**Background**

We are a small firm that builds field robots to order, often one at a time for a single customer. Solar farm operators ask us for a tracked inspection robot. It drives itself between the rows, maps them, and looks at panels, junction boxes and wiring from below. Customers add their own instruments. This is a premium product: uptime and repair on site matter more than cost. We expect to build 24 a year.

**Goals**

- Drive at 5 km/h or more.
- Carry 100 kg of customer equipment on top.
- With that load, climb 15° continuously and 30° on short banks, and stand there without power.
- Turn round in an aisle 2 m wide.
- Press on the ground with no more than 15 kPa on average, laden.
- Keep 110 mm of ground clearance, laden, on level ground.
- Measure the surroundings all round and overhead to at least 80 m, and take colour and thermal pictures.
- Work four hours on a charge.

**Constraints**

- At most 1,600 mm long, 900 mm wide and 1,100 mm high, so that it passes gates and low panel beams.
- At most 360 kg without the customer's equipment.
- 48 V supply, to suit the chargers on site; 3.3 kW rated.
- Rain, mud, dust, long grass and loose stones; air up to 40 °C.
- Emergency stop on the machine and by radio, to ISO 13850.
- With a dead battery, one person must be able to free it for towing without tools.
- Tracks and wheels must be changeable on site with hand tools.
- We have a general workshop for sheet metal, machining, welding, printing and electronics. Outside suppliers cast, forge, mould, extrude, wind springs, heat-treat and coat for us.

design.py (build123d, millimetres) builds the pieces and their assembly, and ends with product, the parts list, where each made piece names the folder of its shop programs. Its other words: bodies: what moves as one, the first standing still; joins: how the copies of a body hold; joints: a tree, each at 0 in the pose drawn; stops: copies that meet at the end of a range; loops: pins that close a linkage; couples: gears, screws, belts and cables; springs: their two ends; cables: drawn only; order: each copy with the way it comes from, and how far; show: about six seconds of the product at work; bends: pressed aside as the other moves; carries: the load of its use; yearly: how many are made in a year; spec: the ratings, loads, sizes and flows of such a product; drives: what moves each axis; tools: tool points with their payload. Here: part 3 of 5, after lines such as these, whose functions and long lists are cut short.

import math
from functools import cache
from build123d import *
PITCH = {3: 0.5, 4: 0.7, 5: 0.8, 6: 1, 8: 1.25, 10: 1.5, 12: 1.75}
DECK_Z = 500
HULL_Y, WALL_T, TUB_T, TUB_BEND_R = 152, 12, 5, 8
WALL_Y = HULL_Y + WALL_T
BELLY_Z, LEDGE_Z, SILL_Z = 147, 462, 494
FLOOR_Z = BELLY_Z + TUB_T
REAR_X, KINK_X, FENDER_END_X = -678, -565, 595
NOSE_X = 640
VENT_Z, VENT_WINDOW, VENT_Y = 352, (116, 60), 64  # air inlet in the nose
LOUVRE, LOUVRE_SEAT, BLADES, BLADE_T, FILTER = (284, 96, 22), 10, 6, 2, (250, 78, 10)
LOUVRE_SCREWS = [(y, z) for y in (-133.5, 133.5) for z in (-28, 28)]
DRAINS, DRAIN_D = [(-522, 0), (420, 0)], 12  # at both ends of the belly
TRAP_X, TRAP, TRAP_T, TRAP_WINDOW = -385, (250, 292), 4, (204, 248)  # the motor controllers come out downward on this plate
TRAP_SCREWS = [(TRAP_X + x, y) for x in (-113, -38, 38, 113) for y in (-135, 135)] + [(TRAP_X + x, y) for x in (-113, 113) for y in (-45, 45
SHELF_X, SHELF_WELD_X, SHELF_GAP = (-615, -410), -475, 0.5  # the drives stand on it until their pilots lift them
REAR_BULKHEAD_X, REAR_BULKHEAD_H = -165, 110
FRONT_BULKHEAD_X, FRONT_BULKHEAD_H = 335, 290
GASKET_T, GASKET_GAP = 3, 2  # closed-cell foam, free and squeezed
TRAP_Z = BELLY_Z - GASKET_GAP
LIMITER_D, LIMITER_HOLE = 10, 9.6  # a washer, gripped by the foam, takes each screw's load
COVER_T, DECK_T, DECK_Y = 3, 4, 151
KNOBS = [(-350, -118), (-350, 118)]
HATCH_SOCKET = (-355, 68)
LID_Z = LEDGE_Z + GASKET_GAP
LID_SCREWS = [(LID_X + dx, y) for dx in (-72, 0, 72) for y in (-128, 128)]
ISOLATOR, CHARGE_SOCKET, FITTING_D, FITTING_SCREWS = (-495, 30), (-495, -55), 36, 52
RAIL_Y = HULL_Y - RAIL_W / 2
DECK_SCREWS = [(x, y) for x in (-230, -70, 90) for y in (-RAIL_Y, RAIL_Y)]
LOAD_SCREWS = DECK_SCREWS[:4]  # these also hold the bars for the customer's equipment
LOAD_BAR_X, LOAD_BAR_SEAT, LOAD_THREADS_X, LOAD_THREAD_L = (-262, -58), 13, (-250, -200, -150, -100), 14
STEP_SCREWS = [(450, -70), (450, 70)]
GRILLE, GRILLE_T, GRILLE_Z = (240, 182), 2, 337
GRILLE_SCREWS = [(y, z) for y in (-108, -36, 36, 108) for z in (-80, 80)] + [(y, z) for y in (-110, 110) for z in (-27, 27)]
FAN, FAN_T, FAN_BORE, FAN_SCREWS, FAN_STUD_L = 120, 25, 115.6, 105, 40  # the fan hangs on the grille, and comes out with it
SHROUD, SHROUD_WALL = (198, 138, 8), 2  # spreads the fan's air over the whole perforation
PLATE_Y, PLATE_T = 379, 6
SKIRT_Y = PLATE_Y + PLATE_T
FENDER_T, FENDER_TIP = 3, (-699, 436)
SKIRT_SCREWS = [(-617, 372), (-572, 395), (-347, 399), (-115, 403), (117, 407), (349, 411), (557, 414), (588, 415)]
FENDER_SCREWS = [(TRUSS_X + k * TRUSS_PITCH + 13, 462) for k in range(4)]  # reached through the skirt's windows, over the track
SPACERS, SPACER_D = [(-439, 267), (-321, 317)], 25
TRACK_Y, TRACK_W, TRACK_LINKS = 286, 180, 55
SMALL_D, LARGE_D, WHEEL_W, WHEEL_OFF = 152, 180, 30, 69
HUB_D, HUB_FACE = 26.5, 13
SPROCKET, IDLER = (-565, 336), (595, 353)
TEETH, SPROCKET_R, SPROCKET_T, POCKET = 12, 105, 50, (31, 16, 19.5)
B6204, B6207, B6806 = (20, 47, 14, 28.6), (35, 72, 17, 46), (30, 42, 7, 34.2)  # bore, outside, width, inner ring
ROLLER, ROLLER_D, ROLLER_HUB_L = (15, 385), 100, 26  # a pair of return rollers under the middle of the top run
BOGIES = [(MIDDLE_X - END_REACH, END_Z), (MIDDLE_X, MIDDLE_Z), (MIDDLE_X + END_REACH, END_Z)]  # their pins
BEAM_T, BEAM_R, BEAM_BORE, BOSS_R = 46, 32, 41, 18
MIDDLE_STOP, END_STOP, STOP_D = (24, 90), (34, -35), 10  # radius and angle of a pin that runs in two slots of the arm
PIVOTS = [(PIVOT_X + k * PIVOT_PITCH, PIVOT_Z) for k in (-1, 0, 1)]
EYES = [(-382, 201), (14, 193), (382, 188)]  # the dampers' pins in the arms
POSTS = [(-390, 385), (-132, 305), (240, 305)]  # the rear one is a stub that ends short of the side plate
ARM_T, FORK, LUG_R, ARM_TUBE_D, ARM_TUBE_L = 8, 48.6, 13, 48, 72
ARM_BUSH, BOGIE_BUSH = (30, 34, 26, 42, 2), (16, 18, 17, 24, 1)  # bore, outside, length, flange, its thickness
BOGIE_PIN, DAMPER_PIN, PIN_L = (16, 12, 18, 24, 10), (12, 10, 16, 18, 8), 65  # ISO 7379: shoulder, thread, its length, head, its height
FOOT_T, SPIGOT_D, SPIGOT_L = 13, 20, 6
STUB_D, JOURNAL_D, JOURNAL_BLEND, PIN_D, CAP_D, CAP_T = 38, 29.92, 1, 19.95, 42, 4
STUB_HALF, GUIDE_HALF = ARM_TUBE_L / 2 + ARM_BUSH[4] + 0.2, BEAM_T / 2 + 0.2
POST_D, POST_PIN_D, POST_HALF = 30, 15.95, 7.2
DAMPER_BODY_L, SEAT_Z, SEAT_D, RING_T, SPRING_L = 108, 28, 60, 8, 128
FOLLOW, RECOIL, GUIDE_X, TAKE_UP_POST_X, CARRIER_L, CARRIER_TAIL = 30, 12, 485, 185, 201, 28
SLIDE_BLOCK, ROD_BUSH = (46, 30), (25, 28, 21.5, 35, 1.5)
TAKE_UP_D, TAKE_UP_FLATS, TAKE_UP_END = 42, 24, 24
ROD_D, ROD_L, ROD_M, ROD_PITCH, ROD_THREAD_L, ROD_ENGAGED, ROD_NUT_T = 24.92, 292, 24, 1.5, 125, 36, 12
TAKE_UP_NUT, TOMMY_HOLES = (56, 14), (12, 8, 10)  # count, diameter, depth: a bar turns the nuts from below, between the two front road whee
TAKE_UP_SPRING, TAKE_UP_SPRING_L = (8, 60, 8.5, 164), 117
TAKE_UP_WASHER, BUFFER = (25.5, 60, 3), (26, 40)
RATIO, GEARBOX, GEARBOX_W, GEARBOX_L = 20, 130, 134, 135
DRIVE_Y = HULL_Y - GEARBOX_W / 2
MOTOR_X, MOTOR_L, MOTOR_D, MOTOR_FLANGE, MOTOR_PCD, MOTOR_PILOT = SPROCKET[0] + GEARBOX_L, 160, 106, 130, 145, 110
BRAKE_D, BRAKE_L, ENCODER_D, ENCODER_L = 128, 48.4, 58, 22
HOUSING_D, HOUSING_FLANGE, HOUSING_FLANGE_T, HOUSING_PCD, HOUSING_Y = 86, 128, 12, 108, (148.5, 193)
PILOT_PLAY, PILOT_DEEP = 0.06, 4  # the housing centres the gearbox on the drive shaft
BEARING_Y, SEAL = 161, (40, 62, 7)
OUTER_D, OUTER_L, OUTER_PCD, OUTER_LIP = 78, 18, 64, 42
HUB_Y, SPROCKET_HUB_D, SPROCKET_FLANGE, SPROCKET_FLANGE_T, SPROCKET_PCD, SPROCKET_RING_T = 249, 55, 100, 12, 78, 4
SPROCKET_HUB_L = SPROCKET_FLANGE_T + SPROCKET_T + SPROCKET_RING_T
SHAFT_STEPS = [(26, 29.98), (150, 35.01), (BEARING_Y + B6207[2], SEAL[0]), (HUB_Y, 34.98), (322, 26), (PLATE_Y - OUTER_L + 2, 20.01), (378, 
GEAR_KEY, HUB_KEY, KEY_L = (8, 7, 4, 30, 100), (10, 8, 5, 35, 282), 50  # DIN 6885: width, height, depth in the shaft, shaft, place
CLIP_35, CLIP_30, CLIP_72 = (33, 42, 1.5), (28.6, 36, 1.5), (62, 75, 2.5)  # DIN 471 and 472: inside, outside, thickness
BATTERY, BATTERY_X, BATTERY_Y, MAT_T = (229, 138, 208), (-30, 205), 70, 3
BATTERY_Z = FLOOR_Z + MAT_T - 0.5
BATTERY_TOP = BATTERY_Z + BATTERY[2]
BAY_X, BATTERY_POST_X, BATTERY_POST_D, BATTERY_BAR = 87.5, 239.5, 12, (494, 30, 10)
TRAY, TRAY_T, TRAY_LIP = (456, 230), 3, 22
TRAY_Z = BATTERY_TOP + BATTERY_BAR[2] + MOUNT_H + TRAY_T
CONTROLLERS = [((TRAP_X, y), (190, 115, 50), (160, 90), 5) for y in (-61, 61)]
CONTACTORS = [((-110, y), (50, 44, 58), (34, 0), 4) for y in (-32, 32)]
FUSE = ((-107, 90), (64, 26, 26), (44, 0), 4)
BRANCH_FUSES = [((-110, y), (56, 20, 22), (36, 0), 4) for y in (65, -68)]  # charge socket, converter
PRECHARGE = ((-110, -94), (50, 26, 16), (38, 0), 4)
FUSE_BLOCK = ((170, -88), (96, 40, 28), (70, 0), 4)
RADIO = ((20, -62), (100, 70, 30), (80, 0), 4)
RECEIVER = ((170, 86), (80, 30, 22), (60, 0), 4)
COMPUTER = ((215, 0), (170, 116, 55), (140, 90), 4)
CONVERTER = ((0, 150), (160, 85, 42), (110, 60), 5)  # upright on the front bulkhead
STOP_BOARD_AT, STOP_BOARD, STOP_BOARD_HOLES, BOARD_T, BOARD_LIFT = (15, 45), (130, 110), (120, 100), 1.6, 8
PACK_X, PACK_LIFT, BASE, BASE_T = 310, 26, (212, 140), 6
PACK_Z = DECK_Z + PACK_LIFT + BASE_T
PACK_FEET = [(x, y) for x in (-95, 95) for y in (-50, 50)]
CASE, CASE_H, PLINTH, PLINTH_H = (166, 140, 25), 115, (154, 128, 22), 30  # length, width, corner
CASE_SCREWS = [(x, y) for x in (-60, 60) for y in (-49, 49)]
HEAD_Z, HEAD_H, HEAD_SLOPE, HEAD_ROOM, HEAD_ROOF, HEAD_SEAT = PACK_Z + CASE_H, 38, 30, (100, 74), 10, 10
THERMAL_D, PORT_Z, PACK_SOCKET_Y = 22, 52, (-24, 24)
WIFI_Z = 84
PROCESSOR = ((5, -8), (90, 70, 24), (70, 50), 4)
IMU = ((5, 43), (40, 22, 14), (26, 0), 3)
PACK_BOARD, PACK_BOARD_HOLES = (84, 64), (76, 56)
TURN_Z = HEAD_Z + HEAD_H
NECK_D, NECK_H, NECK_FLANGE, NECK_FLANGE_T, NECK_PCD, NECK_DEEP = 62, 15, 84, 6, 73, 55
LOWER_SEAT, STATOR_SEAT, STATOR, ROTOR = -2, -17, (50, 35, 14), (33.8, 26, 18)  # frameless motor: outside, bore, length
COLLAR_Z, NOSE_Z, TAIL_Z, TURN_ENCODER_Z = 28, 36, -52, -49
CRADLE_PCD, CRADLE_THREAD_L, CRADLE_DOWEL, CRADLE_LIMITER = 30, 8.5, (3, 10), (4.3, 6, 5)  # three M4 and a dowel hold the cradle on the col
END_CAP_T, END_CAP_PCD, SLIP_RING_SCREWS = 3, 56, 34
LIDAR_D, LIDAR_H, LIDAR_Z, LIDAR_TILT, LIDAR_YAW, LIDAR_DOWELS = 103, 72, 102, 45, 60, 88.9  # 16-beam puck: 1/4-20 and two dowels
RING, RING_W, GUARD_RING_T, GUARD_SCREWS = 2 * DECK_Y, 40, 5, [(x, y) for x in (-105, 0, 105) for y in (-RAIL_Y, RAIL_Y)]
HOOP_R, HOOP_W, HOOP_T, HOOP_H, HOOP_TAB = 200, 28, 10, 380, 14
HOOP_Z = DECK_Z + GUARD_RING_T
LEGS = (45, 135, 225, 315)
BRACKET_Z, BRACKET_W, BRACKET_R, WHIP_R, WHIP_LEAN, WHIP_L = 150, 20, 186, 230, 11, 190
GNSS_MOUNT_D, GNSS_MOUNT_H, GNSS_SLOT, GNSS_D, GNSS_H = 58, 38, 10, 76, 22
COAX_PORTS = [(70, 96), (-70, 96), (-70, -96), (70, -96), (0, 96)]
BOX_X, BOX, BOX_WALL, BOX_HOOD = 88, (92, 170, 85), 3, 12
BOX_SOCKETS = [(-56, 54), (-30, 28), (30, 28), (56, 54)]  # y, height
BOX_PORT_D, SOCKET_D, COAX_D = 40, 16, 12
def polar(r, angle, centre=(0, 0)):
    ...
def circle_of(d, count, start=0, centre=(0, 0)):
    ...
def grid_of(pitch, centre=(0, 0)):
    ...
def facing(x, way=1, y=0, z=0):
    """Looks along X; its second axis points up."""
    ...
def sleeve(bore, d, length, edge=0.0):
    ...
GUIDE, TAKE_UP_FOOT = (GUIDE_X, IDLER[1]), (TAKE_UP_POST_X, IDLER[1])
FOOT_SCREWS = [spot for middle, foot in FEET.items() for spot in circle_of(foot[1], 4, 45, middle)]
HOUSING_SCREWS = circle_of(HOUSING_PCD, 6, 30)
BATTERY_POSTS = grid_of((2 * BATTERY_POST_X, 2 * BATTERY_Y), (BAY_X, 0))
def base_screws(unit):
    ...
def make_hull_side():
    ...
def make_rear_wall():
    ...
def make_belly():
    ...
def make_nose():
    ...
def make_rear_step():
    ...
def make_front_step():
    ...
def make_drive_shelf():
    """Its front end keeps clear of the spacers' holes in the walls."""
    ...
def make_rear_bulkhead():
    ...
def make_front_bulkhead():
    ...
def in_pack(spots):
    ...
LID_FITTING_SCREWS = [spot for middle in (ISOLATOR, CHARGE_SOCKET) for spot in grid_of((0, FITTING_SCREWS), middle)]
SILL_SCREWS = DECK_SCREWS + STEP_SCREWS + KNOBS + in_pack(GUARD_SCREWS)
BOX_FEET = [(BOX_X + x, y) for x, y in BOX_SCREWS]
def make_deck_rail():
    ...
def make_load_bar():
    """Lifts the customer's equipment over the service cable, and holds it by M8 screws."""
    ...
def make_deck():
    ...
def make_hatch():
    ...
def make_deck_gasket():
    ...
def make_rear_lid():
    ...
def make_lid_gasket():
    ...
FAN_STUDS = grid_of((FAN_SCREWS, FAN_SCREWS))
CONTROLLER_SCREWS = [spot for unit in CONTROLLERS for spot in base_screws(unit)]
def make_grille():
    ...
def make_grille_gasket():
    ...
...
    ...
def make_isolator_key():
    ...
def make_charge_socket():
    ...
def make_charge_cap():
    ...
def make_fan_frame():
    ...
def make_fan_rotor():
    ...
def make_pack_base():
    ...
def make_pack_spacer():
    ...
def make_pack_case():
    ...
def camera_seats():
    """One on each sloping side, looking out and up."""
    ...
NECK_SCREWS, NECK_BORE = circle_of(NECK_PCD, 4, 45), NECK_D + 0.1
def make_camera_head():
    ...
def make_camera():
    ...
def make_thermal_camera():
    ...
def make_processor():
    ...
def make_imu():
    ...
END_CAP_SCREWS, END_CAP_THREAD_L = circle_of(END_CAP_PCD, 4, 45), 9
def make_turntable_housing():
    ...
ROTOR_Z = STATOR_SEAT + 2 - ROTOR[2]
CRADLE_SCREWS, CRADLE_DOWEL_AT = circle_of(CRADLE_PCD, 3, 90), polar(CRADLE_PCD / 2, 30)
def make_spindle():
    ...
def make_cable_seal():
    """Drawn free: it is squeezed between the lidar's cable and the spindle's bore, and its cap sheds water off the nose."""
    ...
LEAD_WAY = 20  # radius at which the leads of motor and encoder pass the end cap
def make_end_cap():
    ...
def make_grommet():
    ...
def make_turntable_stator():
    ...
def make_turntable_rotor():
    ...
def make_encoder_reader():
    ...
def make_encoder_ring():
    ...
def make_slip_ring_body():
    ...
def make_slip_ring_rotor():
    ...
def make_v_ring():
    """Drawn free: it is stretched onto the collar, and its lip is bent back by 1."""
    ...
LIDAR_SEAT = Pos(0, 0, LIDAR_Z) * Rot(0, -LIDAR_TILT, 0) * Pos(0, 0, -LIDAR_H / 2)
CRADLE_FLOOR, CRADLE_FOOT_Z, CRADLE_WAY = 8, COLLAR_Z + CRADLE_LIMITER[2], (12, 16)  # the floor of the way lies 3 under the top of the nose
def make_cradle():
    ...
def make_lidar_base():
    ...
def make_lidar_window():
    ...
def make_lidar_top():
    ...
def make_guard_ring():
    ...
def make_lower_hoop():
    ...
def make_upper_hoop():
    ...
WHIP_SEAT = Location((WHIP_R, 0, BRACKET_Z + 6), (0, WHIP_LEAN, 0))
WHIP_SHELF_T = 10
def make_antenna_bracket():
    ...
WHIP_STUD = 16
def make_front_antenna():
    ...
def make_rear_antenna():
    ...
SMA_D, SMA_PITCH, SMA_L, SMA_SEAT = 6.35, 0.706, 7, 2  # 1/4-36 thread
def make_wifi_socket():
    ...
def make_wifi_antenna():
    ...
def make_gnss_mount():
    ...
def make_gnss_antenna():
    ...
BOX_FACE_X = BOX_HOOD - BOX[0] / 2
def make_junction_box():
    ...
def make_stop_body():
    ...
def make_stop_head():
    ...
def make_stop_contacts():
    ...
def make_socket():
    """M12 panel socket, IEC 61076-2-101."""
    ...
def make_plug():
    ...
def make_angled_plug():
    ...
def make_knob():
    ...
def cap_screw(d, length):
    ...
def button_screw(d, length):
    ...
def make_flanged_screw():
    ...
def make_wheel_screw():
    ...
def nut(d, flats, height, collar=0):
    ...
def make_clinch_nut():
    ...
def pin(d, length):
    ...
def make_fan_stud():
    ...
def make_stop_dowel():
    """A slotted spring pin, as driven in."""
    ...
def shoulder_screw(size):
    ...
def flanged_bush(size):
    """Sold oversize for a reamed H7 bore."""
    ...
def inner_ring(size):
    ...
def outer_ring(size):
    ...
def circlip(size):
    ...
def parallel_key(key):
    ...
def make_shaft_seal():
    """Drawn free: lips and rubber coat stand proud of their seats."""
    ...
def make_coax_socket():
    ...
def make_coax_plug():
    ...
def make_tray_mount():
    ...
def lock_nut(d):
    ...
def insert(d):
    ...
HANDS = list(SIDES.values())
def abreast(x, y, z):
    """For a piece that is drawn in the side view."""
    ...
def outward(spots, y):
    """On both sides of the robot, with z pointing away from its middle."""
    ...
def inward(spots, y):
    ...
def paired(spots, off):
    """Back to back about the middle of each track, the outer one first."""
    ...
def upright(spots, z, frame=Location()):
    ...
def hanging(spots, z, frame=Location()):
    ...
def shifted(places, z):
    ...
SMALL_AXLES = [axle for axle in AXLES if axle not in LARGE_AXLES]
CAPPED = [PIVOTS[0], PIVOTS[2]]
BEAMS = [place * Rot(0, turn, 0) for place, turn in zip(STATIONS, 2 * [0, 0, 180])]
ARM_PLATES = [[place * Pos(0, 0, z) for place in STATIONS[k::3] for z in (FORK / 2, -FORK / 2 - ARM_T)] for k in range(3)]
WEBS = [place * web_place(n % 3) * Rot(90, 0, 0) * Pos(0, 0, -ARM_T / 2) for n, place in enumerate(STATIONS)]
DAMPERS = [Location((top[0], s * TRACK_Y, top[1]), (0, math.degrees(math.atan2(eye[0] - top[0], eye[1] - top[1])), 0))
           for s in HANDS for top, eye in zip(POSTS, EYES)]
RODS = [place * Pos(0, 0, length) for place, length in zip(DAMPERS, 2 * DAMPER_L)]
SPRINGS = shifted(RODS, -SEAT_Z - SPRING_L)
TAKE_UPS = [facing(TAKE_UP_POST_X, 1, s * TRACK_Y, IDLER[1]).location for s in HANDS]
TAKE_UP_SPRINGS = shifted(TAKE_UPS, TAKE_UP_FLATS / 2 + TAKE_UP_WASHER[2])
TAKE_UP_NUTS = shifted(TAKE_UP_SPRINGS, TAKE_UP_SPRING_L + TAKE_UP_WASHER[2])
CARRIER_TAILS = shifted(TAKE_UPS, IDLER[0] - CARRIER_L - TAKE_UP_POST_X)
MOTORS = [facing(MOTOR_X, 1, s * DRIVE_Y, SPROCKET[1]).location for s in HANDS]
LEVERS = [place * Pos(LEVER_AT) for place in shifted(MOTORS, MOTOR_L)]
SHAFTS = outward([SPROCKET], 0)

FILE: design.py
REAR_FACE, NOSE_FACE = facing(REAR_X, -1, z=GRILLE_Z).location, facing(NOSE_X, z=VENT_Z).location
GRILLE_BACK = facing(REAR_X - GASKET_GAP, z=GRILLE_Z).location
FAN_FACE = GRILLE_BACK * Location((0, 0, SHROUD[2] + FAN_T), (0, 180, 0))  # it blows outward
TRAP_UNDER = TRAP_Z - TRAP_T
FRONT_BULKHEAD = facing(FRONT_BULKHEAD_X, z=FLOOR_Z).location
LID_TOP, DECK_UNDER = LID_Z + COVER_T, DECK_Z - DECK_T
STOP_BOARD_Z, PACK_BOARD_Z = TRAY_Z + BOARD_LIFT, PROCESSOR[1][2] + BOARD_LIFT
PACK, HEAD, TURNTABLE = (Pos(PACK_X, 0, z) for z in (PACK_Z, HEAD_Z, TURN_Z))
PACK_BOARD_SCREWS = grid_of(PACK_BOARD_HOLES, PROCESSOR[0])
SPINDLE = TURNTABLE * Rot(0, 0, LIDAR_YAW)
LIDAR = SPINDLE * LIDAR_SEAT
END_CAP_Z = -NECK_DEEP - END_CAP_T
TURN_BEARINGS = [TURNTABLE * Pos(0, 0, z - B6806[2]) for z in (LOWER_SEAT, NECK_H)]
LEG_PLACES = [Location((PACK_X, 0, HOOP_Z), (0, 0, angle)) for angle in LEGS]
WHIPS = [place * WHIP_SEAT for place in LEG_PLACES]
BRACKET_PINS = [place * abreast(BRACKET_R, 0, BRACKET_Z) for place in LEG_PLACES]
GNSS = LEG_PLACES[0] * Pos(0, 0, HOOP_H)
STOP_BUTTON = Pos(BOX_X, 0, DECK_Z + BOX[2])
BOX_PORTS = [facing(BOX_X + BOX_FACE_X, -1, y, DECK_Z + z).location for y, z in BOX_SOCKETS]
PACK_PORTS = [facing(PACK_X - CASE[0] / 2, -1, y, PACK_Z + PORT_Z).location for y in PACK_SOCKET_Y]
HATCH_PORT = Pos(*HATCH_SOCKET, DECK_Z)
WIFI_PORT = facing(PACK_X - CASE[0] / 2, -1, z=PACK_Z + WIFI_Z).location

if __name__ == "__main__":
    hull_side, side_plate, deck_rail, track = make_hull_side(), make_side_plate(), make_deck_rail(), make_track()
    pivot_stub, guide_pin, take_up_post, pivot_cap = make_pivot_stub(), make_guide_pin(), make_take_up_post(), make_pivot_cap()
    damper_post, plate_spacer, post_sleeve, pivot_sleeve = make_damper_post(), make_plate_spacer(), make_post_sleeve(), make_pivot_sleeve()
    damper_stub, roller_stub, roller_sleeve, roller, roller_bearing = make_damper_stub(), make_roller_stub(), make_roller_sleeve(), make_return_roller(), make_roller_bearing()
    rear_arm_plate, middle_arm_plate, front_arm_plate, arm_web = make_rear_arm_plate(), make_middle_arm_plate(), make_front_arm_plate(), make_arm_web()
    arm_tube, end_beam, middle_beam, carrier = make_arm_tube(), make_end_beam(), make_middle_beam(), make_idler_carrier()
    arm_bush, bogie_bush, bogie_pin, damper_pin = flanged_bush(ARM_BUSH), flanged_bush(BOGIE_BUSH), shoulder_screw(BOGIE_PIN), shoulder_screw(DAMPER_PIN)
    axle, small_wheel, large_wheel, small_tyre, large_tyre = make_axle(), make_small_wheel(), make_large_wheel(), make_small_tyre(), make_large_tyre()
    damper_body, damper_rod, bump_rubber, preload_ring = make_damper_body(), make_damper_rod(), make_bump_rubber(), make_preload_ring()
    middle_damper_body, middle_damper_rod = make_middle_damper_body(), make_middle_damper_rod()
    front_spring, middle_spring, rear_spring = make_front_spring(), make_middle_spring(), make_rear_spring()
    stop_dowel, wheel_screw = make_stop_dowel(), make_wheel_screw()
    take_up_rod, take_up_nut, take_up_washer, take_up_spring = make_take_up_rod(), make_take_up_nut(), make_take_up_washer(), make_take_up_spring()
    slide_block, rod_bush, buffer = make_slide_block(), flanged_bush(ROD_BUSH), sleeve(*BUFFER, TAKE_UP_SPRING_L)
    gearbox_case, gearbox_output, gearbox_input = make_gearbox_case(), make_gearbox_output(), make_gearbox_input()
    stator, rotor, brake_body, brake_disc, encoder = make_motor_stator(), make_motor_rotor(), make_brake_body(), make_brake_disc(), make_motor_encoder()
    drive_shaft, inner_housing, outer_housing, shaft_seal = make_drive_shaft(), make_inner_housing(), make_outer_housing(), make_shaft_seal()
    sprocket, sprocket_hub, sprocket_ring, sprocket_sleeve = make_sprocket(), make_sprocket_hub(), make_sprocket_ring(), make_sprocket_sleeve()
    brake_lever, flanged_screw, drain_valve, fan_stud = make_brake_lever(), make_flanged_screw(), make_drain_valve(), make_fan_stud()
    gear_key, hub_key, shaft_clip, bore_clip = parallel_key(GEAR_KEY), parallel_key(HUB_KEY), circlip(CLIP_35), circlip(CLIP_72)
    battery, battery_post, battery_bar, tray_mount = make_battery(), make_battery_post(), make_battery_bar(), make_tray_mount()
    controller, contactor, board_spacer, clinch_nut = make_controller(), make_contactor(), sleeve(3.2, 6, BOARD_LIFT), make_clinch_nut()
    pack_spacer, camera, bracket, front_antenna, rear_antenna = make_pack_spacer(), make_camera(), make_antenna_bracket(), make_front_antenna(), make_rear_antenna()
    limiter, cradle_limiter, gearbox_cover = sleeve(6.4, LIMITER_D, GASKET_GAP), sleeve(*CRADLE_LIMITER), make_gearbox_cover()
    socket, plug, coax_socket, coax_plug = make_socket(), make_plug(), make_coax_socket(), make_coax_plug()
    grommet, knob, box_insert, load_bar = make_grommet(), make_knob(), insert(4), make_load_bar()

    assembly = Compound(children=[
        *[abreast(0, y, 0) * hull_side for y in (-HULL_Y, WALL_Y)],  # Hull side

        Pos(0, 0, BELLY_Z) * make_belly(),  # Belly-1
        make_rear_wall(),  # Rear wall-1
        make_nose(),  # Nose-1
        make_rear_step(),  # Rear step-1
        make_front_step(),  # Front step-1
        facing(REAR_BULKHEAD_X, z=FLOOR_Z).location * make_rear_bulkhead(),  # Rear bulkhead-1
        FRONT_BULKHEAD * make_front_bulkhead(),  # Front bulkhead-1
        Pos(0, 0, SPROCKET[1] - GEARBOX / 2 - SHELF_GAP - TUB_T) * make_drive_shelf(),  # Drive shelf-1
        *[Pos(0, s * RAIL_Y, SILL_Z) * deck_rail for s in HANDS],  # Deck rail
        *[place * clinch_nut for place in hanging(LID_SCREWS, LEDGE_Z - TUB_T) + hanging(KNOBS + STEP_SCREWS, SILL_Z - TUB_T) + upright(TRAP_SCREWS, FLOOR_Z)],  # Clinch nut
        *[place * limiter for place in upright(GRILLE_SCREWS, 0, REAR_FACE) + upright(LID_SCREWS, LEDGE_Z) + upright(SILL_SCREWS, SILL_Z) + upright(TRAP_SCREWS, TRAP_Z)],  # Gasket limiter
        *[place * drain_valve for place in upright(DRAINS, BELLY_Z)],  # Drain valve
        NOSE_FACE * make_vent_filter(),  # Vent filter-1
        NOSE_FACE * make_louvre(),  # Louvre-1
        *[place * button_screw(5, 16) for place in upright(LOUVRE_SCREWS, LOUVRE_SEAT, NOSE_FACE)],  # Louvre screw
        FRONT_BULKHEAD * Pos(0, FRONT_BULKHEAD_H, 0) * make_edge_trim(),  # Edge trim-1
        Pos(0, 0, SILL_Z) * make_deck_gasket(),  # Deck gasket-1
        Pos(0, 0, DECK_UNDER) * make_deck(),  # Deck-1
        *[place * button_screw(6, 16) for place in upright(DECK_SCREWS[4:], DECK_Z)],  # Deck screw
        *[Pos(0, s * RAIL_Y, DECK_Z) * load_bar for s in HANDS],  # Load bar
        *[place * cap_screw(6, 30) for place in upright(LOAD_SCREWS, DECK_Z + LOAD_BAR_SEAT)],  # Load bar screw
        *[place * button_screw(6, 20) for place in upright(STEP_SCREWS, HOOP_Z)],  # Step screw
        Pos(0, 0, DECK_UNDER) * make_hatch(),  # Hatch-1
        *[place * knob for place in upright(KNOBS, DECK_Z)],  # Hatch knob
        Pos(0, 0, LEDGE_Z) * make_lid_gasket(),  # Lid gasket-1
        Pos(0, 0, LID_Z) * make_rear_lid(),  # Rear lid-1
        *[place * button_screw(6, 16) for place in upright(LID_SCREWS, LID_TOP)],  # Lid screw
        Pos(*ISOLATOR, LID_TOP) * make_isolator(),  # Isolator-1
        Pos(*ISOLATOR, LID_TOP + 4) * make_isolator_key(),  # Isolator key-1
        Pos(*CHARGE_SOCKET, LID_TOP) * make_charge_socket(),  # Charge socket-1
        Pos(*CHARGE_SOCKET, LID_TOP + 4) * make_charge_cap(),  # Charge cap-1
        *[place * button_screw(5, 16) for place in upright(LID_FITTING_SCREWS, LID_TOP + 4)],  # Fitting screw
        *[place * lock_nut(5) for place in hanging(LID_FITTING_SCREWS, LID_Z)],  # Fitting nut
        REAR_FACE * make_grille_gasket(),  # Grille gasket-1
        REAR_FACE * Pos(0, 0, GASKET_GAP) * make_grille(),  # Grille-1
        *[place * button_screw(5, 10) for place in upright(GRILLE_SCREWS, GASKET_GAP + GRILLE_T, REAR_FACE)],  # Grille screw
        *[place * fan_stud for place in upright(FAN_STUDS, -GRILLE_T, GRILLE_BACK)],  # Fan stud
        GRILLE_BACK * make_fan_shroud(),  # Fan shroud-1
        FAN_FACE * make_fan_frame(),  # Fan frame-1
        FAN_FACE * make_fan_rotor(),  # Fan rotor-1
        *[place * lock_nut(4) for place in upright(FAN_STUDS, SHROUD[2] + FAN_T, GRILLE_BACK)],  # Fan nut

        make_right_fender(),  # Right fender-1
        make_left_fender(),  # Left fender-1
        *[place * cap_screw(6, 12) for place in outward(FENDER_SCREWS, WALL_Y + FENDER_T)],  # Fender screw
        *[place * button_screw(6, 10) for place in outward(SKIRT_SCREWS, SKIRT_Y + FENDER_T)],  # Skirt screw
        *[abreast(0, y, 0) * side_plate for y in (-PLATE_Y, SKIRT_Y)],  # Side plate
        *[place * button_screw(8, 25) for place in outward(PLATE_SCREWS[:-1], SKIRT_Y)],  # Plate screw
        *[place * button_screw(8, 80) for place in outward([PIVOTS[1]], SKIRT_Y)],  # Long plate screw
        *[place * pivot_stub for place in outward(PIVOTS, WALL_Y)],  # Pivot stub
        *[place * guide_pin for place in outward([GUIDE], WALL_Y)],  # Guide pin
        *[place * take_up_post for place in outward([TAKE_UP_FOOT], WALL_Y)],  # Take-up post
        *[place * damper_stub for place in outward(POSTS[:1], WALL_Y)],  # Damper stub
        *[place * damper_post for place in outward(POSTS[1:], WALL_Y)],  # Damper post
        *[place * plate_spacer for place in outward(SPACERS, WALL_Y)],  # Plate spacer
        *[place * roller_stub for place in outward([ROLLER], WALL_Y)],  # Roller stub
        *[place * cap_screw(8, 25) for place in outward(FOOT_SCREWS, WALL_Y + FOOT_T)],  # Foot screw
        *[place * post_sleeve for place in outward(POSTS[1:], TRACK_Y + POST_HALF)],  # Post sleeve
        *[place * wheel_screw for place in outward(POSTS[:1], TRACK_Y + POST_HALF) + outward([ROLLER], TRACK_Y + ROLLER_HALF)],  # Stub screw
        *[place * roller for place in paired([ROLLER], WHEEL_OFF)],  # Return roller
        *[place * roller_bearing for place in paired([ROLLER], WHEEL_OFF)],  # Roller bearing
        *[place * roller_sleeve for place in outward([ROLLER], TRACK_Y - ROLLER_SLEEVE[2] / 2)],  # Roller sleeve
        *[place * pivot_cap for place in outward(PIVOTS, TRACK_Y + STUB_HALF) + outward([GUIDE], TRACK_Y + GUIDE_HALF)],  # Pivot cap
        *[place * cap_screw(8, 20) for place in outward(CAPPED, TRACK_Y + STUB_HALF + CAP_T) + outward([GUIDE], TRACK_Y + GUIDE_HALF + CAP_T)],  # Pivot screw
        *[place * pivot_sleeve for place in outward([PIVOTS[1]], TRACK_Y + STUB_HALF + CAP_T)],  # Pivot sleeve

        *[place * rear_arm_plate for place in ARM_PLATES[0]],  # Rear arm plate
        *[place * middle_arm_plate for place in ARM_PLATES[1]],  # Middle arm plate
        *[place * front_arm_plate for place in ARM_PLATES[2]],  # Front arm plate
        *[place * arm_web for place in WEBS],  # Arm web
        *[place * arm_tube for place in outward(PIVOTS, TRACK_Y - ARM_TUBE_L / 2)],  # Arm tube
        *[place * arm_bush for place in paired(PIVOTS, ARM_TUBE_L / 2)],  # Arm bush
        *[place * bogie_pin for place in outward(BOGIES, TRACK_Y + FORK / 2 + ARM_T - PIN_L)],  # Bogie pin
        *[place * lock_nut(BOGIE_PIN[1]) for place in inward(BOGIES, TRACK_Y + FORK / 2 + ARM_T - PIN_L)],  # Bogie pin nut
        *[place * damper_pin for place in outward(EYES, TRACK_Y + FORK / 2 + ARM_T - PIN_L)],  # Damper pin
        *[place * lock_nut(DAMPER_PIN[1]) for place in inward(EYES, TRACK_Y + FORK / 2 + ARM_T - PIN_L)],  # Damper pin nut
        *[place * damper_body for n, place in enumerate(DAMPERS) if n % 3 != 1],  # Damper body
        *[place * damper_rod for n, place in enumerate(RODS) if n % 3 != 1],  # Damper rod
        *[place * bump_rubber for n, place in enumerate(shifted(RODS, -BUMPER_Z)) if n % 3 != 1],  # Bump rubber
        *[place * middle_damper_body for place in DAMPERS[1::3]],  # Middle damper body
        *[place * middle_damper_rod for place in RODS[1::3]],  # Middle damper rod
        *[place * bump_rubber for place in shifted(RODS[1::3], -BUMPER_Z)],  # Middle bump rubber
        *[place * preload_ring for place in shifted(SPRINGS, -RING_T)],  # Preload ring
        *[place * rear_spring for place in SPRINGS[::3]],  # Rear spring
        *[place * middle_spring for place in SPRINGS[1::3]],  # Middle spring
        *[place * front_spring for place in SPRINGS[2::3]],  # Front spring
        *[place * end_beam for n, place in enumerate(BEAMS) if n % 3 != 1],  # End beam
        *[place * middle_beam for place in BEAMS[1::3]],  # Middle beam
        *[place * bogie_bush for place in paired(BOGIES, BEAM_T / 2)],  # Bogie bush
        *[place * Pos(polar(*stop)) * stop_dowel for place, stop in zip(BEAMS, 2 * [END_STOP, MIDDLE_STOP, END_STOP])],  # Stop dowel
        *[place * outer_ring(B6204) for place in paired(AXLES, COLLAR_HALF)],  # Wheel bearing outer ring
        *[place * inner_ring(B6204) for place in paired(AXLES, COLLAR_HALF)],  # Wheel bearing inner ring
        *[place * axle for place in outward(AXLES, TRACK_Y)],  # Axle
        *[place * small_wheel for place in paired(SMALL_AXLES, WHEEL_OFF)],  # Small wheel
        *[place * small_tyre for place in paired(SMALL_AXLES, WHEEL_OFF)],  # Small tyre
        *[place * large_wheel for place in paired(LARGE_AXLES, WHEEL_OFF)],  # Large wheel
        *[place * large_tyre for place in paired(LARGE_AXLES, WHEEL_OFF)],  # Large tyre
        *[place * wheel_screw for place in paired(AXLES, WHEEL_OFF + HUB_FACE)],  # Wheel screw
        *[abreast(IDLER[0], s * TRACK_Y, IDLER[1]) * carrier for s in HANDS],  # Idler carrier
        *[abreast(GUIDE_X, s * TRACK_Y, IDLER[1]) * slide_block for s in HANDS],  # Slide block
        *[place * take_up_rod for place in shifted(CARRIER_TAILS, ROD_ENGAGED - ROD_L)],  # Take-up rod
        *[place * nut(ROD_M, 36, ROD_NUT_T) for place in shifted(CARRIER_TAILS, -ROD_NUT_T)],  # Rod nut
        *[place * Location((0, 0, -TAKE_UP_FLATS / 2), (180, 0, 0)) * rod_bush for place in TAKE_UPS],  # Rod bush
        *[place * Pos(0, 0, z) * take_up_washer for place in TAKE_UP_SPRINGS for z in (-TAKE_UP_WASHER[2], TAKE_UP_SPRING_L)],  # Take-up washer
        *[place * take_up_spring for place in TAKE_UP_SPRINGS],  # Take-up spring
        *[place * buffer for place in TAKE_UP_SPRINGS],  # Recoil buffer
        *[place * Pos(0, 0, z) * take_up_nut for place in TAKE_UP_NUTS for z in (0, TAKE_UP_NUT[1])],  # Take-up nut
        *[abreast(0, s * TRACK_Y, 0) * track for s in HANDS],  # Track

        *[Pos(SPROCKET[0], s * DRIVE_Y, SPROCKET[1]) * gearbox_case for s in HANDS],  # Gearbox case
        *[place * gearbox_output for place in shifted(SHAFTS, DRIVE_Y)],  # Gearbox output
        *[place * gearbox_input for place in MOTORS],  # Gearbox input
        *[place * gearbox_cover for place in inward([SPROCKET], HULL_Y - GEARBOX_W + PILOT_DEEP)],  # Gearbox cover
        *[place * stator for place in MOTORS],  # Motor stator
        *[place * rotor for place in MOTORS],  # Motor rotor
        *[place * brake_body for place in shifted(MOTORS, MOTOR_L)],  # Brake body
        *[place * brake_disc for place in shifted(MOTORS, MOTOR_L)],  # Brake disc
        *[place * brake_lever for place in LEVERS],  # Brake lever
        *[place * encoder for place in shifted(MOTORS, MOTOR_L + BRAKE_L)],  # Motor encoder
        *[place * cap_screw(8, 25) for motor in MOTORS for place in upright(MOTOR_SCREWS, 12, motor)],  # Motor screw
        *[place * drive_shaft for place in SHAFTS],  # Drive shaft
        *[place * key_seat(GEAR_KEY).location * gear_key for place in SHAFTS],  # Gearbox key
        *[place * key_seat(HUB_KEY).location * hub_key for place in SHAFTS],  # Hub key
        *[place * Pos(0, 0, z) * shaft_clip for place in SHAFTS for z in (BEARING_Y - CLIP_35[2], SHAFT_GROOVES[1])],  # Shaft circlip
        *[place * inner_housing for place in SHAFTS],  # Inner housing
        *[place * outer_ring(B6207) for place in shifted(SHAFTS, BEARING_Y)],  # Drive bearing outer ring
        *[place * inner_ring(B6207) for place in shifted(SHAFTS, BEARING_Y)],  # Drive bearing inner ring
        *[place * bore_clip for place in shifted(SHAFTS, BEARING_Y - CLIP_72[2])],  # Bore circlip
        *[place * shaft_seal for place in inward([SPROCKET], HOUSING_Y[1])],  # Shaft seal
        *[place * cap_screw(8, 40) for shaft in SHAFTS for place in upright(HOUSING_SCREWS, WALL_Y + HOUSING_FLANGE_T, shaft)],  # Housing screw
        *[place * sprocket_hub for place in shifted(SHAFTS, HUB_Y)],  # Sprocket hub
        *[place * sprocket for place in shifted(SHAFTS, HUB_Y + SPROCKET_FLANGE_T)],  # Sprocket
        *[place * sprocket_sleeve for shaft in SHAFTS for place in upright(SPROCKET_SCREWS, HUB_Y + SPROCKET_FLANGE_T, shaft)],  # Sprocket sleeve
        *[place * sprocket_ring for place in shifted(SHAFTS, HUB_Y + SPROCKET_FLANGE_T + SPROCKET_T)],  # Sprocket ring
        *[place * cap_screw(8, 65) for shaft in SHAFTS for place in upright(SPROCKET_SCREWS, HUB_Y + SPROCKET_HUB_L, shaft)],  # Sprocket screw
        *[place * outer_housing for place in shifted(SHAFTS, PLATE_Y - OUTER_L)],  # Outer housing
        *[place * outer_ring(B6204) for place in shifted(SHAFTS, SHAFT_STEPS[-2][0])],  # Plate bearing outer ring
        *[place * inner_ring(B6204) for place in shifted(SHAFTS, SHAFT_STEPS[-2][0])],  # Plate bearing inner ring
        *[place * flanged_screw for place in outward(circle_of(OUTER_PCD, 3, 180, SPROCKET), SKIRT_Y)],  # Outer housing screw

        Pos(0, 0, BELLY_Z - GASKET_T) * make_belly_gasket(),  # Belly gasket-1
        Pos(0, 0, TRAP_UNDER) * make_controller_plate(),  # Controller plate-1
        *[place * button_screw(6, 16) for place in hanging(TRAP_SCREWS, TRAP_UNDER)],  # Controller plate screw
        *[Pos(*unit[0], TRAP_Z) * controller for unit in CONTROLLERS],  # Motor controller
        *[place * button_screw(5, 12) for place in hanging(CONTROLLER_SCREWS, TRAP_UNDER)],  # Controller screw
        FRONT_BULKHEAD * Pos(*CONVERTER[0], TUB_T) * make_converter(),  # Converter-1
        *[place * button_screw(5, 12) for place in hanging(base_screws(CONVERTER), 0, FRONT_BULKHEAD)],  # Converter screw
        Pos(BAY_X, 0, FLOOR_Z) * make_battery_mat(),  # Battery mat-1
        *[Location((x, s * BATTERY_Y, BATTERY_Z), (0, 0, 90 + 90 * s)) * battery for s in HANDS for x in BATTERY_X],  # Battery
        *[place * battery_post for place in upright(BATTERY_POSTS, FLOOR_Z)],  # Battery post
        *[place * button_screw(6, 20) for place in hanging(BATTERY_POSTS, BELLY_Z)],  # Belly screw
        *[Pos(BAY_X, s * BATTERY_Y, BATTERY_TOP) * battery_bar for s in HANDS],  # Battery bar
        *[place * cap_screw(6, 25) for place in upright(BATTERY_POSTS, BATTERY_TOP + BATTERY_BAR[2])],  # Bar screw
        *[place * tray_mount for place in upright(MOUNTS, BATTERY_TOP + BATTERY_BAR[2])],  # Tray mount
        Pos(0, 0, TRAY_Z) * make_tray(),  # Tray-1
        *[place * button_screw(6, 10) for place in upright(MOUNTS, TRAY_Z)],  # Tray screw
        *[Pos(*unit[0], TRAY_Z) * contactor for unit in CONTACTORS],  # Contactor
        Pos(*PRECHARGE[0], TRAY_Z) * make_precharge_resistor(),  # Precharge resistor-1
        Pos(*FUSE[0], TRAY_Z) * make_fuse(),  # Main fuse-1
        Pos(*BRANCH_FUSES[0][0], TRAY_Z) * make_branch_fuse(),  # Charge fuse-1
        Pos(*BRANCH_FUSES[1][0], TRAY_Z) * make_branch_fuse(),  # Converter fuse-1
        Pos(*FUSE_BLOCK[0], TRAY_Z) * make_fuse_block(),  # Fuse block-1
        Pos(*RADIO[0], TRAY_Z) * make_radio(),  # Mesh radio-1
        Pos(*RECEIVER[0], TRAY_Z) * make_receiver(),  # Stop receiver-1
        Pos(*COMPUTER[0], TRAY_Z) * make_computer(),  # Computer-1
        *[place * button_screw(4, 10) for place in hanging(TRAY_SCREWS, TRAY_Z - TRAY_T)],  # Unit screw
        Pos(*STOP_BOARD_AT, STOP_BOARD_Z) * make_stop_board(),  # Stop board-1
        *[place * board_spacer for place in upright(STOP_BOARD_SCREWS, TRAY_Z) + upright(PACK_BOARD_SCREWS, PROCESSOR[1][2], PACK)],  # Board spacer
        *[place * cap_screw(3, 16) for place in upright(STOP_BOARD_SCREWS, STOP_BOARD_Z + BOARD_T) + upright(PACK_BOARD_SCREWS, PACK_BOARD_Z + BOARD_T, PACK)],  # Board screw

        *[place * pack_spacer for place in upright(in_pack(PACK_FEET), DECK_Z)],  # Pack spacer
        PACK * Pos(0, 0, -BASE_T) * make_pack_base(),  # Pack base-1
        *[place * cap_screw(8, 50) for place in upright(PACK_FEET, 0, PACK)],  # Pack screw
        *[place * lock_nut(8) for place in hanging(in_pack(PACK_FEET), DECK_UNDER)],  # Pack nut
        PACK * make_pack_case(),  # Pack case-1
        *[place * cap_screw(5, 16) for place in hanging(CASE_SCREWS, -BASE_T, PACK)],  # Case screw
        HEAD * make_camera_head(),  # Camera head-1
        *[place * cap_screw(5, 20) for place in upright(CASE_SCREWS, HEAD_SEAT, HEAD)],  # Head screw
        *[HEAD * seat * camera for seat in camera_seats()],  # Camera
        facing(PACK_X + CASE[0] / 2, z=PACK_Z + PORT_Z).location * make_thermal_camera(),  # Thermal camera-1
        WIFI_PORT * make_wifi_socket(),  # Wifi socket-1
        WIFI_PORT * Pos(0, 0, SMA_SEAT) * make_wifi_antenna(),  # Wifi antenna-1
        PACK * Pos(*PROCESSOR[0]) * make_processor(),  # Processor-1
        *[place * button_screw(4, 12) for place in hanging(base_screws(PROCESSOR), -BASE_T, PACK)],  # Processor screw
        PACK * Pos(*IMU[0]) * make_imu(),  # Inertial unit-1
        *[place * cap_screw(3, 12) for place in hanging(base_screws(IMU), -BASE_T, PACK)],  # Inertial unit screw
        PACK * Pos(*PROCESSOR[0], PACK_BOARD_Z) * make_turntable_board(),  # Turntable board-1
        TURNTABLE * make_turntable_housing(),  # Turntable housing-1
        *[place * cap_screw(4, 16) for place in upright(NECK_SCREWS, NECK_FLANGE_T, TURNTABLE)],  # Neck screw
        *[place * outer_ring(B6806) for place in TURN_BEARINGS],  # Turntable bearing outer ring
        *[place * inner_ring(B6806) for place in TURN_BEARINGS],  # Turntable bearing inner ring
        SPINDLE * make_spindle(),  # Spindle-1
        TURN_BEARINGS[0] * Pos(0, 0, -CLIP_30[2]) * circlip(CLIP_30),  # Spindle circlip-1
        TURNTABLE * Pos(0, 0, NECK_H) * make_v_ring(),  # V-ring-1
        TURNTABLE * Pos(0, 0, STATOR_SEAT) * make_turntable_stator(),  # Turntable stator-1
        TURNTABLE * Pos(0, 0, ROTOR_Z) * make_turntable_rotor(),  # Turntable rotor-1
        TURNTABLE * Pos(0, 0, TURN_ENCODER_Z) * make_encoder_reader(),  # Encoder reader-1
        TURNTABLE * Pos(0, 0, TURN_ENCODER_Z) * make_encoder_ring(),  # Encoder ring-1
        TURNTABLE * Pos(0, 0, END_CAP_Z) * make_end_cap(),  # End cap-1
        *[place * grommet for place in upright(grid_of((0, 2 * LEAD_WAY)), END_CAP_Z, TURNTABLE)],  # Grommet
        *[place * button_screw(3, 10) for place in hanging(END_CAP_SCREWS, END_CAP_Z, TURNTABLE)],  # End cap screw
        TURNTABLE * Pos(0, 0, END_CAP_Z) * make_slip_ring_body(),  # Slip ring body-1
        TURNTABLE * Pos(0, 0, END_CAP_Z) * make_slip_ring_rotor(),  # Slip ring rotor-1
        *[place * cap_screw(3, 6) for place in hanging(grid_of((SLIP_RING_SCREWS, 0)), END_CAP_Z - 2.5, TURNTABLE)],  # Slip ring screw
        SPINDLE * make_cradle(),  # Cradle-1
        *[place * cradle_limiter for place in upright(CRADLE_SCREWS, COLLAR_Z, SPINDLE)],  # Cradle limiter
        *[place * button_screw(4, 12) for place in upright(CRADLE_SCREWS, CRADLE_FOOT_Z, SPINDLE)],  # Cradle screw
        SPINDLE * Pos(*CRADLE_DOWEL_AT, COLLAR_Z - CRADLE_DOWEL[1] / 2) * pin(*CRADLE_DOWEL),  # Cradle dowel-1
        SPINDLE * Pos(0, 0, NOSE_Z) * make_cable_seal(),  # Cable seal-1
        LIDAR * make_lidar_base(),  # Lidar base-1
        LIDAR * make_lidar_window(),  # Lidar window-1
        LIDAR * make_lidar_top(),  # Lidar top-1
        LIDAR * Pos(LIDAR_DOWELS / 2, 0, -5) * pin(4, 10),  # Lidar dowel-1
        LIDAR * Location((0, 0, -CRADLE_FLOOR), (180, 0, 0)) * cap_screw(6.35, 15.9),  # Lidar screw-1

        Pos(PACK_X, 0, DECK_Z) * make_guard_ring(),  # Guard ring-1
        LEG_PLACES[0] * Rot(90, 0, 0) * make_lower_hoop(),  # Lower hoop-1
        LEG_PLACES[1] * Rot(90, 0, 0) * make_upper_hoop(),  # Upper hoop-1
        *[place * button_screw(6, 20) for place in upright(in_pack(GUARD_SCREWS), HOOP_Z)],  # Guard screw
        *[place * bracket for place in LEG_PLACES],  # Antenna bracket

        *[place * button_screw(5, 30) for place in shifted(BRACKET_PINS, BRACKET_W / 2)],  # Bracket screw
        *[place * Location((0, 0, -BRACKET_W / 2), (180, 0, 0)) * lock_nut(5) for place in BRACKET_PINS],  # Bracket nut
        *[place * front_antenna for place in WHIPS[::3]],  # Front antenna
        *[place * rear_antenna for place in WHIPS[1:3]],  # Rear antenna
        *[place * Location((0, 0, -WHIP_SHELF_T), (180, 0, 0)) * nut(10, 16, 5) for place in WHIPS],  # Antenna nut
        GNSS * make_gnss_mount(),  # GNSS mount-1
        GNSS * Location((0, 0, -HOOP_W - 0.05), (180, 0, 0)) * cap_screw(5, 70),  # GNSS screw-1
        GNSS * Pos(0, 0, GNSS_MOUNT_H) * make_gnss_antenna(),  # GNSS antenna-1
        *[place * coax_socket for place in upright(in_pack(COAX_PORTS), DECK_Z)],  # Coax socket
        *[place * coax_plug for place in upright(in_pack(COAX_PORTS), DECK_Z)],  # Coax plug
        Pos(BOX_X, 0, DECK_Z) * make_junction_box(),  # Junction box-1
        *[place * box_insert for place in hanging(BOX_FEET, DECK_Z)],  # Box insert
        *[place * button_screw(4, 12) for place in hanging(BOX_FEET, DECK_UNDER)],  # Box screw
        STOP_BUTTON * make_stop_body(),  # Stop button body-1
        STOP_BUTTON * make_stop_head(),  # Stop button head-1
        STOP_BUTTON * Pos(0, 0, -BOX_WALL - 5) * nut(22, 26, 5),  # Stop button nut-1
        STOP_BUTTON * Pos(0, 0, -13) * make_stop_contacts(),  # Stop button contacts-1
        *[place * socket for place in [*BOX_PORTS, HATCH_PORT, *PACK_PORTS]],  # Socket
        *[place * nut(SOCKET_D, 19, 3) for place in shifted(BOX_PORTS, -BOX_WALL - 3) + shifted([HATCH_PORT], -DECK_T - 3)],  # Socket nut
        *[place * plug for place in BOX_PORTS + PACK_PORTS],  # Plug
        HATCH_PORT * make_angled_plug(),  # Angled plug-1
    ])


# ---------------------------------------------------------------- pieces

BLUE, BLACK, PALE, SILVER = "#2f7fd8 paint", "#1b1c1e paint", "#d9dcdf paint", "anodised aluminium"
SHEET, BAR_STOCK, STEEL, STAINLESS = "aluminium 5052-H32", "aluminium 6061-T6", "structural steel S355", "stainless steel 303"
GEARBOX_NAME = "right-angle gearbox 20:1, hollow output 30, 220 N m"
MOTOR_NAME = "brushless motor 48 V 1.5 kW 3000 rpm, Hall sensors, 16 N m spring brake 24 V 30 W with latching hand release and its microswitch, 1024-line encoder"
DAMPER_NAME = "hydraulic damper 200 between eyes, stroke 46, threaded body M32, with bump rubber"
MIDDLE_DAMPER_NAME = "hydraulic damper 200 between eyes, stroke 36, threaded body M32, with bump rubber"
B6204_NAME = "sealed ball bearing 6204-2RS C3, 20 x 47 x 14"  # it runs in mud, and in the beams both of its rings are pressed
STOP_NAME = "sealed emergency stop switch for a 22 mm hole, twist release, 2 NC, 24 V 3 A"
FAN_NAME = "sealed axial fan 120 x 25, 24 V 12 W, 220 Pa, IP68"
ROLLER_NAME = "return roller 100 x 30, bore 20, polyurethane tread, on two sealed bearings"
TORQUE_MOTOR_NAME = "frameless brushless kit motor 50 mm, 24 V winding of 12 ohm, 0.3 N m at 1 A"
LIDAR_NAME = "lidar 16 beams, 100 m, 9 to 32 V 8 W"
SOCKET_NAME = "sealed panel socket M12, a coding for each service, 60 V 6 A"


def thread(male, d, start, end, pitch=None):
    return {"male": male, "d": d, "pitch": pitch or PITCH[d], "from": list(start), "to": list(end)}


def along_z(male, d, z0, z1, spots=((0, 0),), pitch=None):
    return [thread(male, d, (x, y, z0), (x, y, z1), pitch) for x, y in spots]


def made(name, material, finish, **more):
    return {name: {"folder": name.lower().replace(" ", "_").replace("-", "_"), "material": material, "finish": finish, **more}}


def bought(name, what, material, finish, grams, **more):
    return {name: {"bought": what, "material": material, "finish": finish, "grams": grams, **more}}


def electronic(name, what, unit, grams, finish="black anodised aluminium", threads=()):
    material = "PBT-GF30" if "plastic" in finish else "aluminium"  # plastic cases have their threads in brass inserts
    return bought(name, what, material, finish, grams, threads=along_z(False, unit[3], 0, UNIT_THREAD_L, grid_of(unit[2])) + list(threads))


# Screws without a lock nut go in with medium threadlocker, which also seals those that pass a wall; it is not drawn
STANDARD = {
    "ISO4762 M3x6": ["Slip ring screw"], "ISO4762 M3x12": ["Inertial unit screw"], "ISO4762 M3x16": ["Board screw"], "ISO4762 M4x16": ["Neck screw"],
    "ISO4762 M5x16": ["Case screw"], "ISO4762 M5x20": ["Head screw"], "ISO4762 M5x70": ["GNSS screw"],
    "ISO4762 M6x25": ["Bar screw"], "ISO4762 M6x30": ["Load bar screw"], "ISO4762 M6x12": ["Fender screw"], "ISO4762 M8x20": ["Pivot screw"], "ISO4762 M8x25": ["Foot screw", "Motor screw"],
    "ISO4762 M8x40": ["Housing screw"], "ISO4762 M8x50": ["Pack screw"], "ISO4762 M8x65": ["Sprocket screw"],
    "ISO7380 M3x10": ["End cap screw"], "ISO7380 M4x10": ["Unit screw"], "ISO7380 M4x12": ["Processor screw", "Box screw", "Cradle screw"],
    "ISO7380 M5x10": ["Grille screw"], "ISO7380 M5x12": ["Controller screw", "Converter screw"], "ISO7380 M5x16": ["Fitting screw", "Louvre screw"],
    "ISO7380 M5x30": ["Bracket screw"], "ISO7380 M6x10": ["Skirt screw", "Tray screw"], "ISO7380 M6x16": ["Lid screw", "Deck screw", "Controller plate screw"],
    "ISO7380 M6x20": ["Guard screw", "Step screw", "Belly screw"], "ISO7380 M8x25": ["Plate screw"], "ISO7380 M8x80": ["Long plate screw"],
    "ISO10511 M4": ["Fan nut"], "ISO7040 M5": ["Fitting nut", "Bracket nut"], "ISO7040 M8": ["Pack nut"], "ISO7040 M10": ["Damper pin nut"],
    "ISO7040 M12": ["Bogie pin nut"], "ISO4035 M24x1.5": ["Rod nut"], "ISO4035 M10x0.75": ["Antenna nut"],
    "ISO2338 3x10": ["Cradle dowel"], "ISO2338 4x10": ["Lidar dowel"], "INSERT M4x8": ["Box insert"], "STUD M4x40": ["Fan stud"]}

GEARBOX_THREADS = ([thread(False, 8, (x, s * GEARBOX_W / 2, z), (x, s * (GEARBOX_W / 2 - GEARBOX_THREAD_L), z)) for s in HANDS for x, z in HOUSING_SCREWS]
                   + [thread(False, 8, (GEARBOX_L, y, z), (GEARBOX_L - GEARBOX_THREAD_L, y, z)) for y, z in MOTOR_SCREWS])
WHIP_THREAD = along_z(True, 10, 0, -WHIP_STUD, pitch=0.75)
PLUG_THREAD = along_z(True, 12, 4, -4, pitch=1)
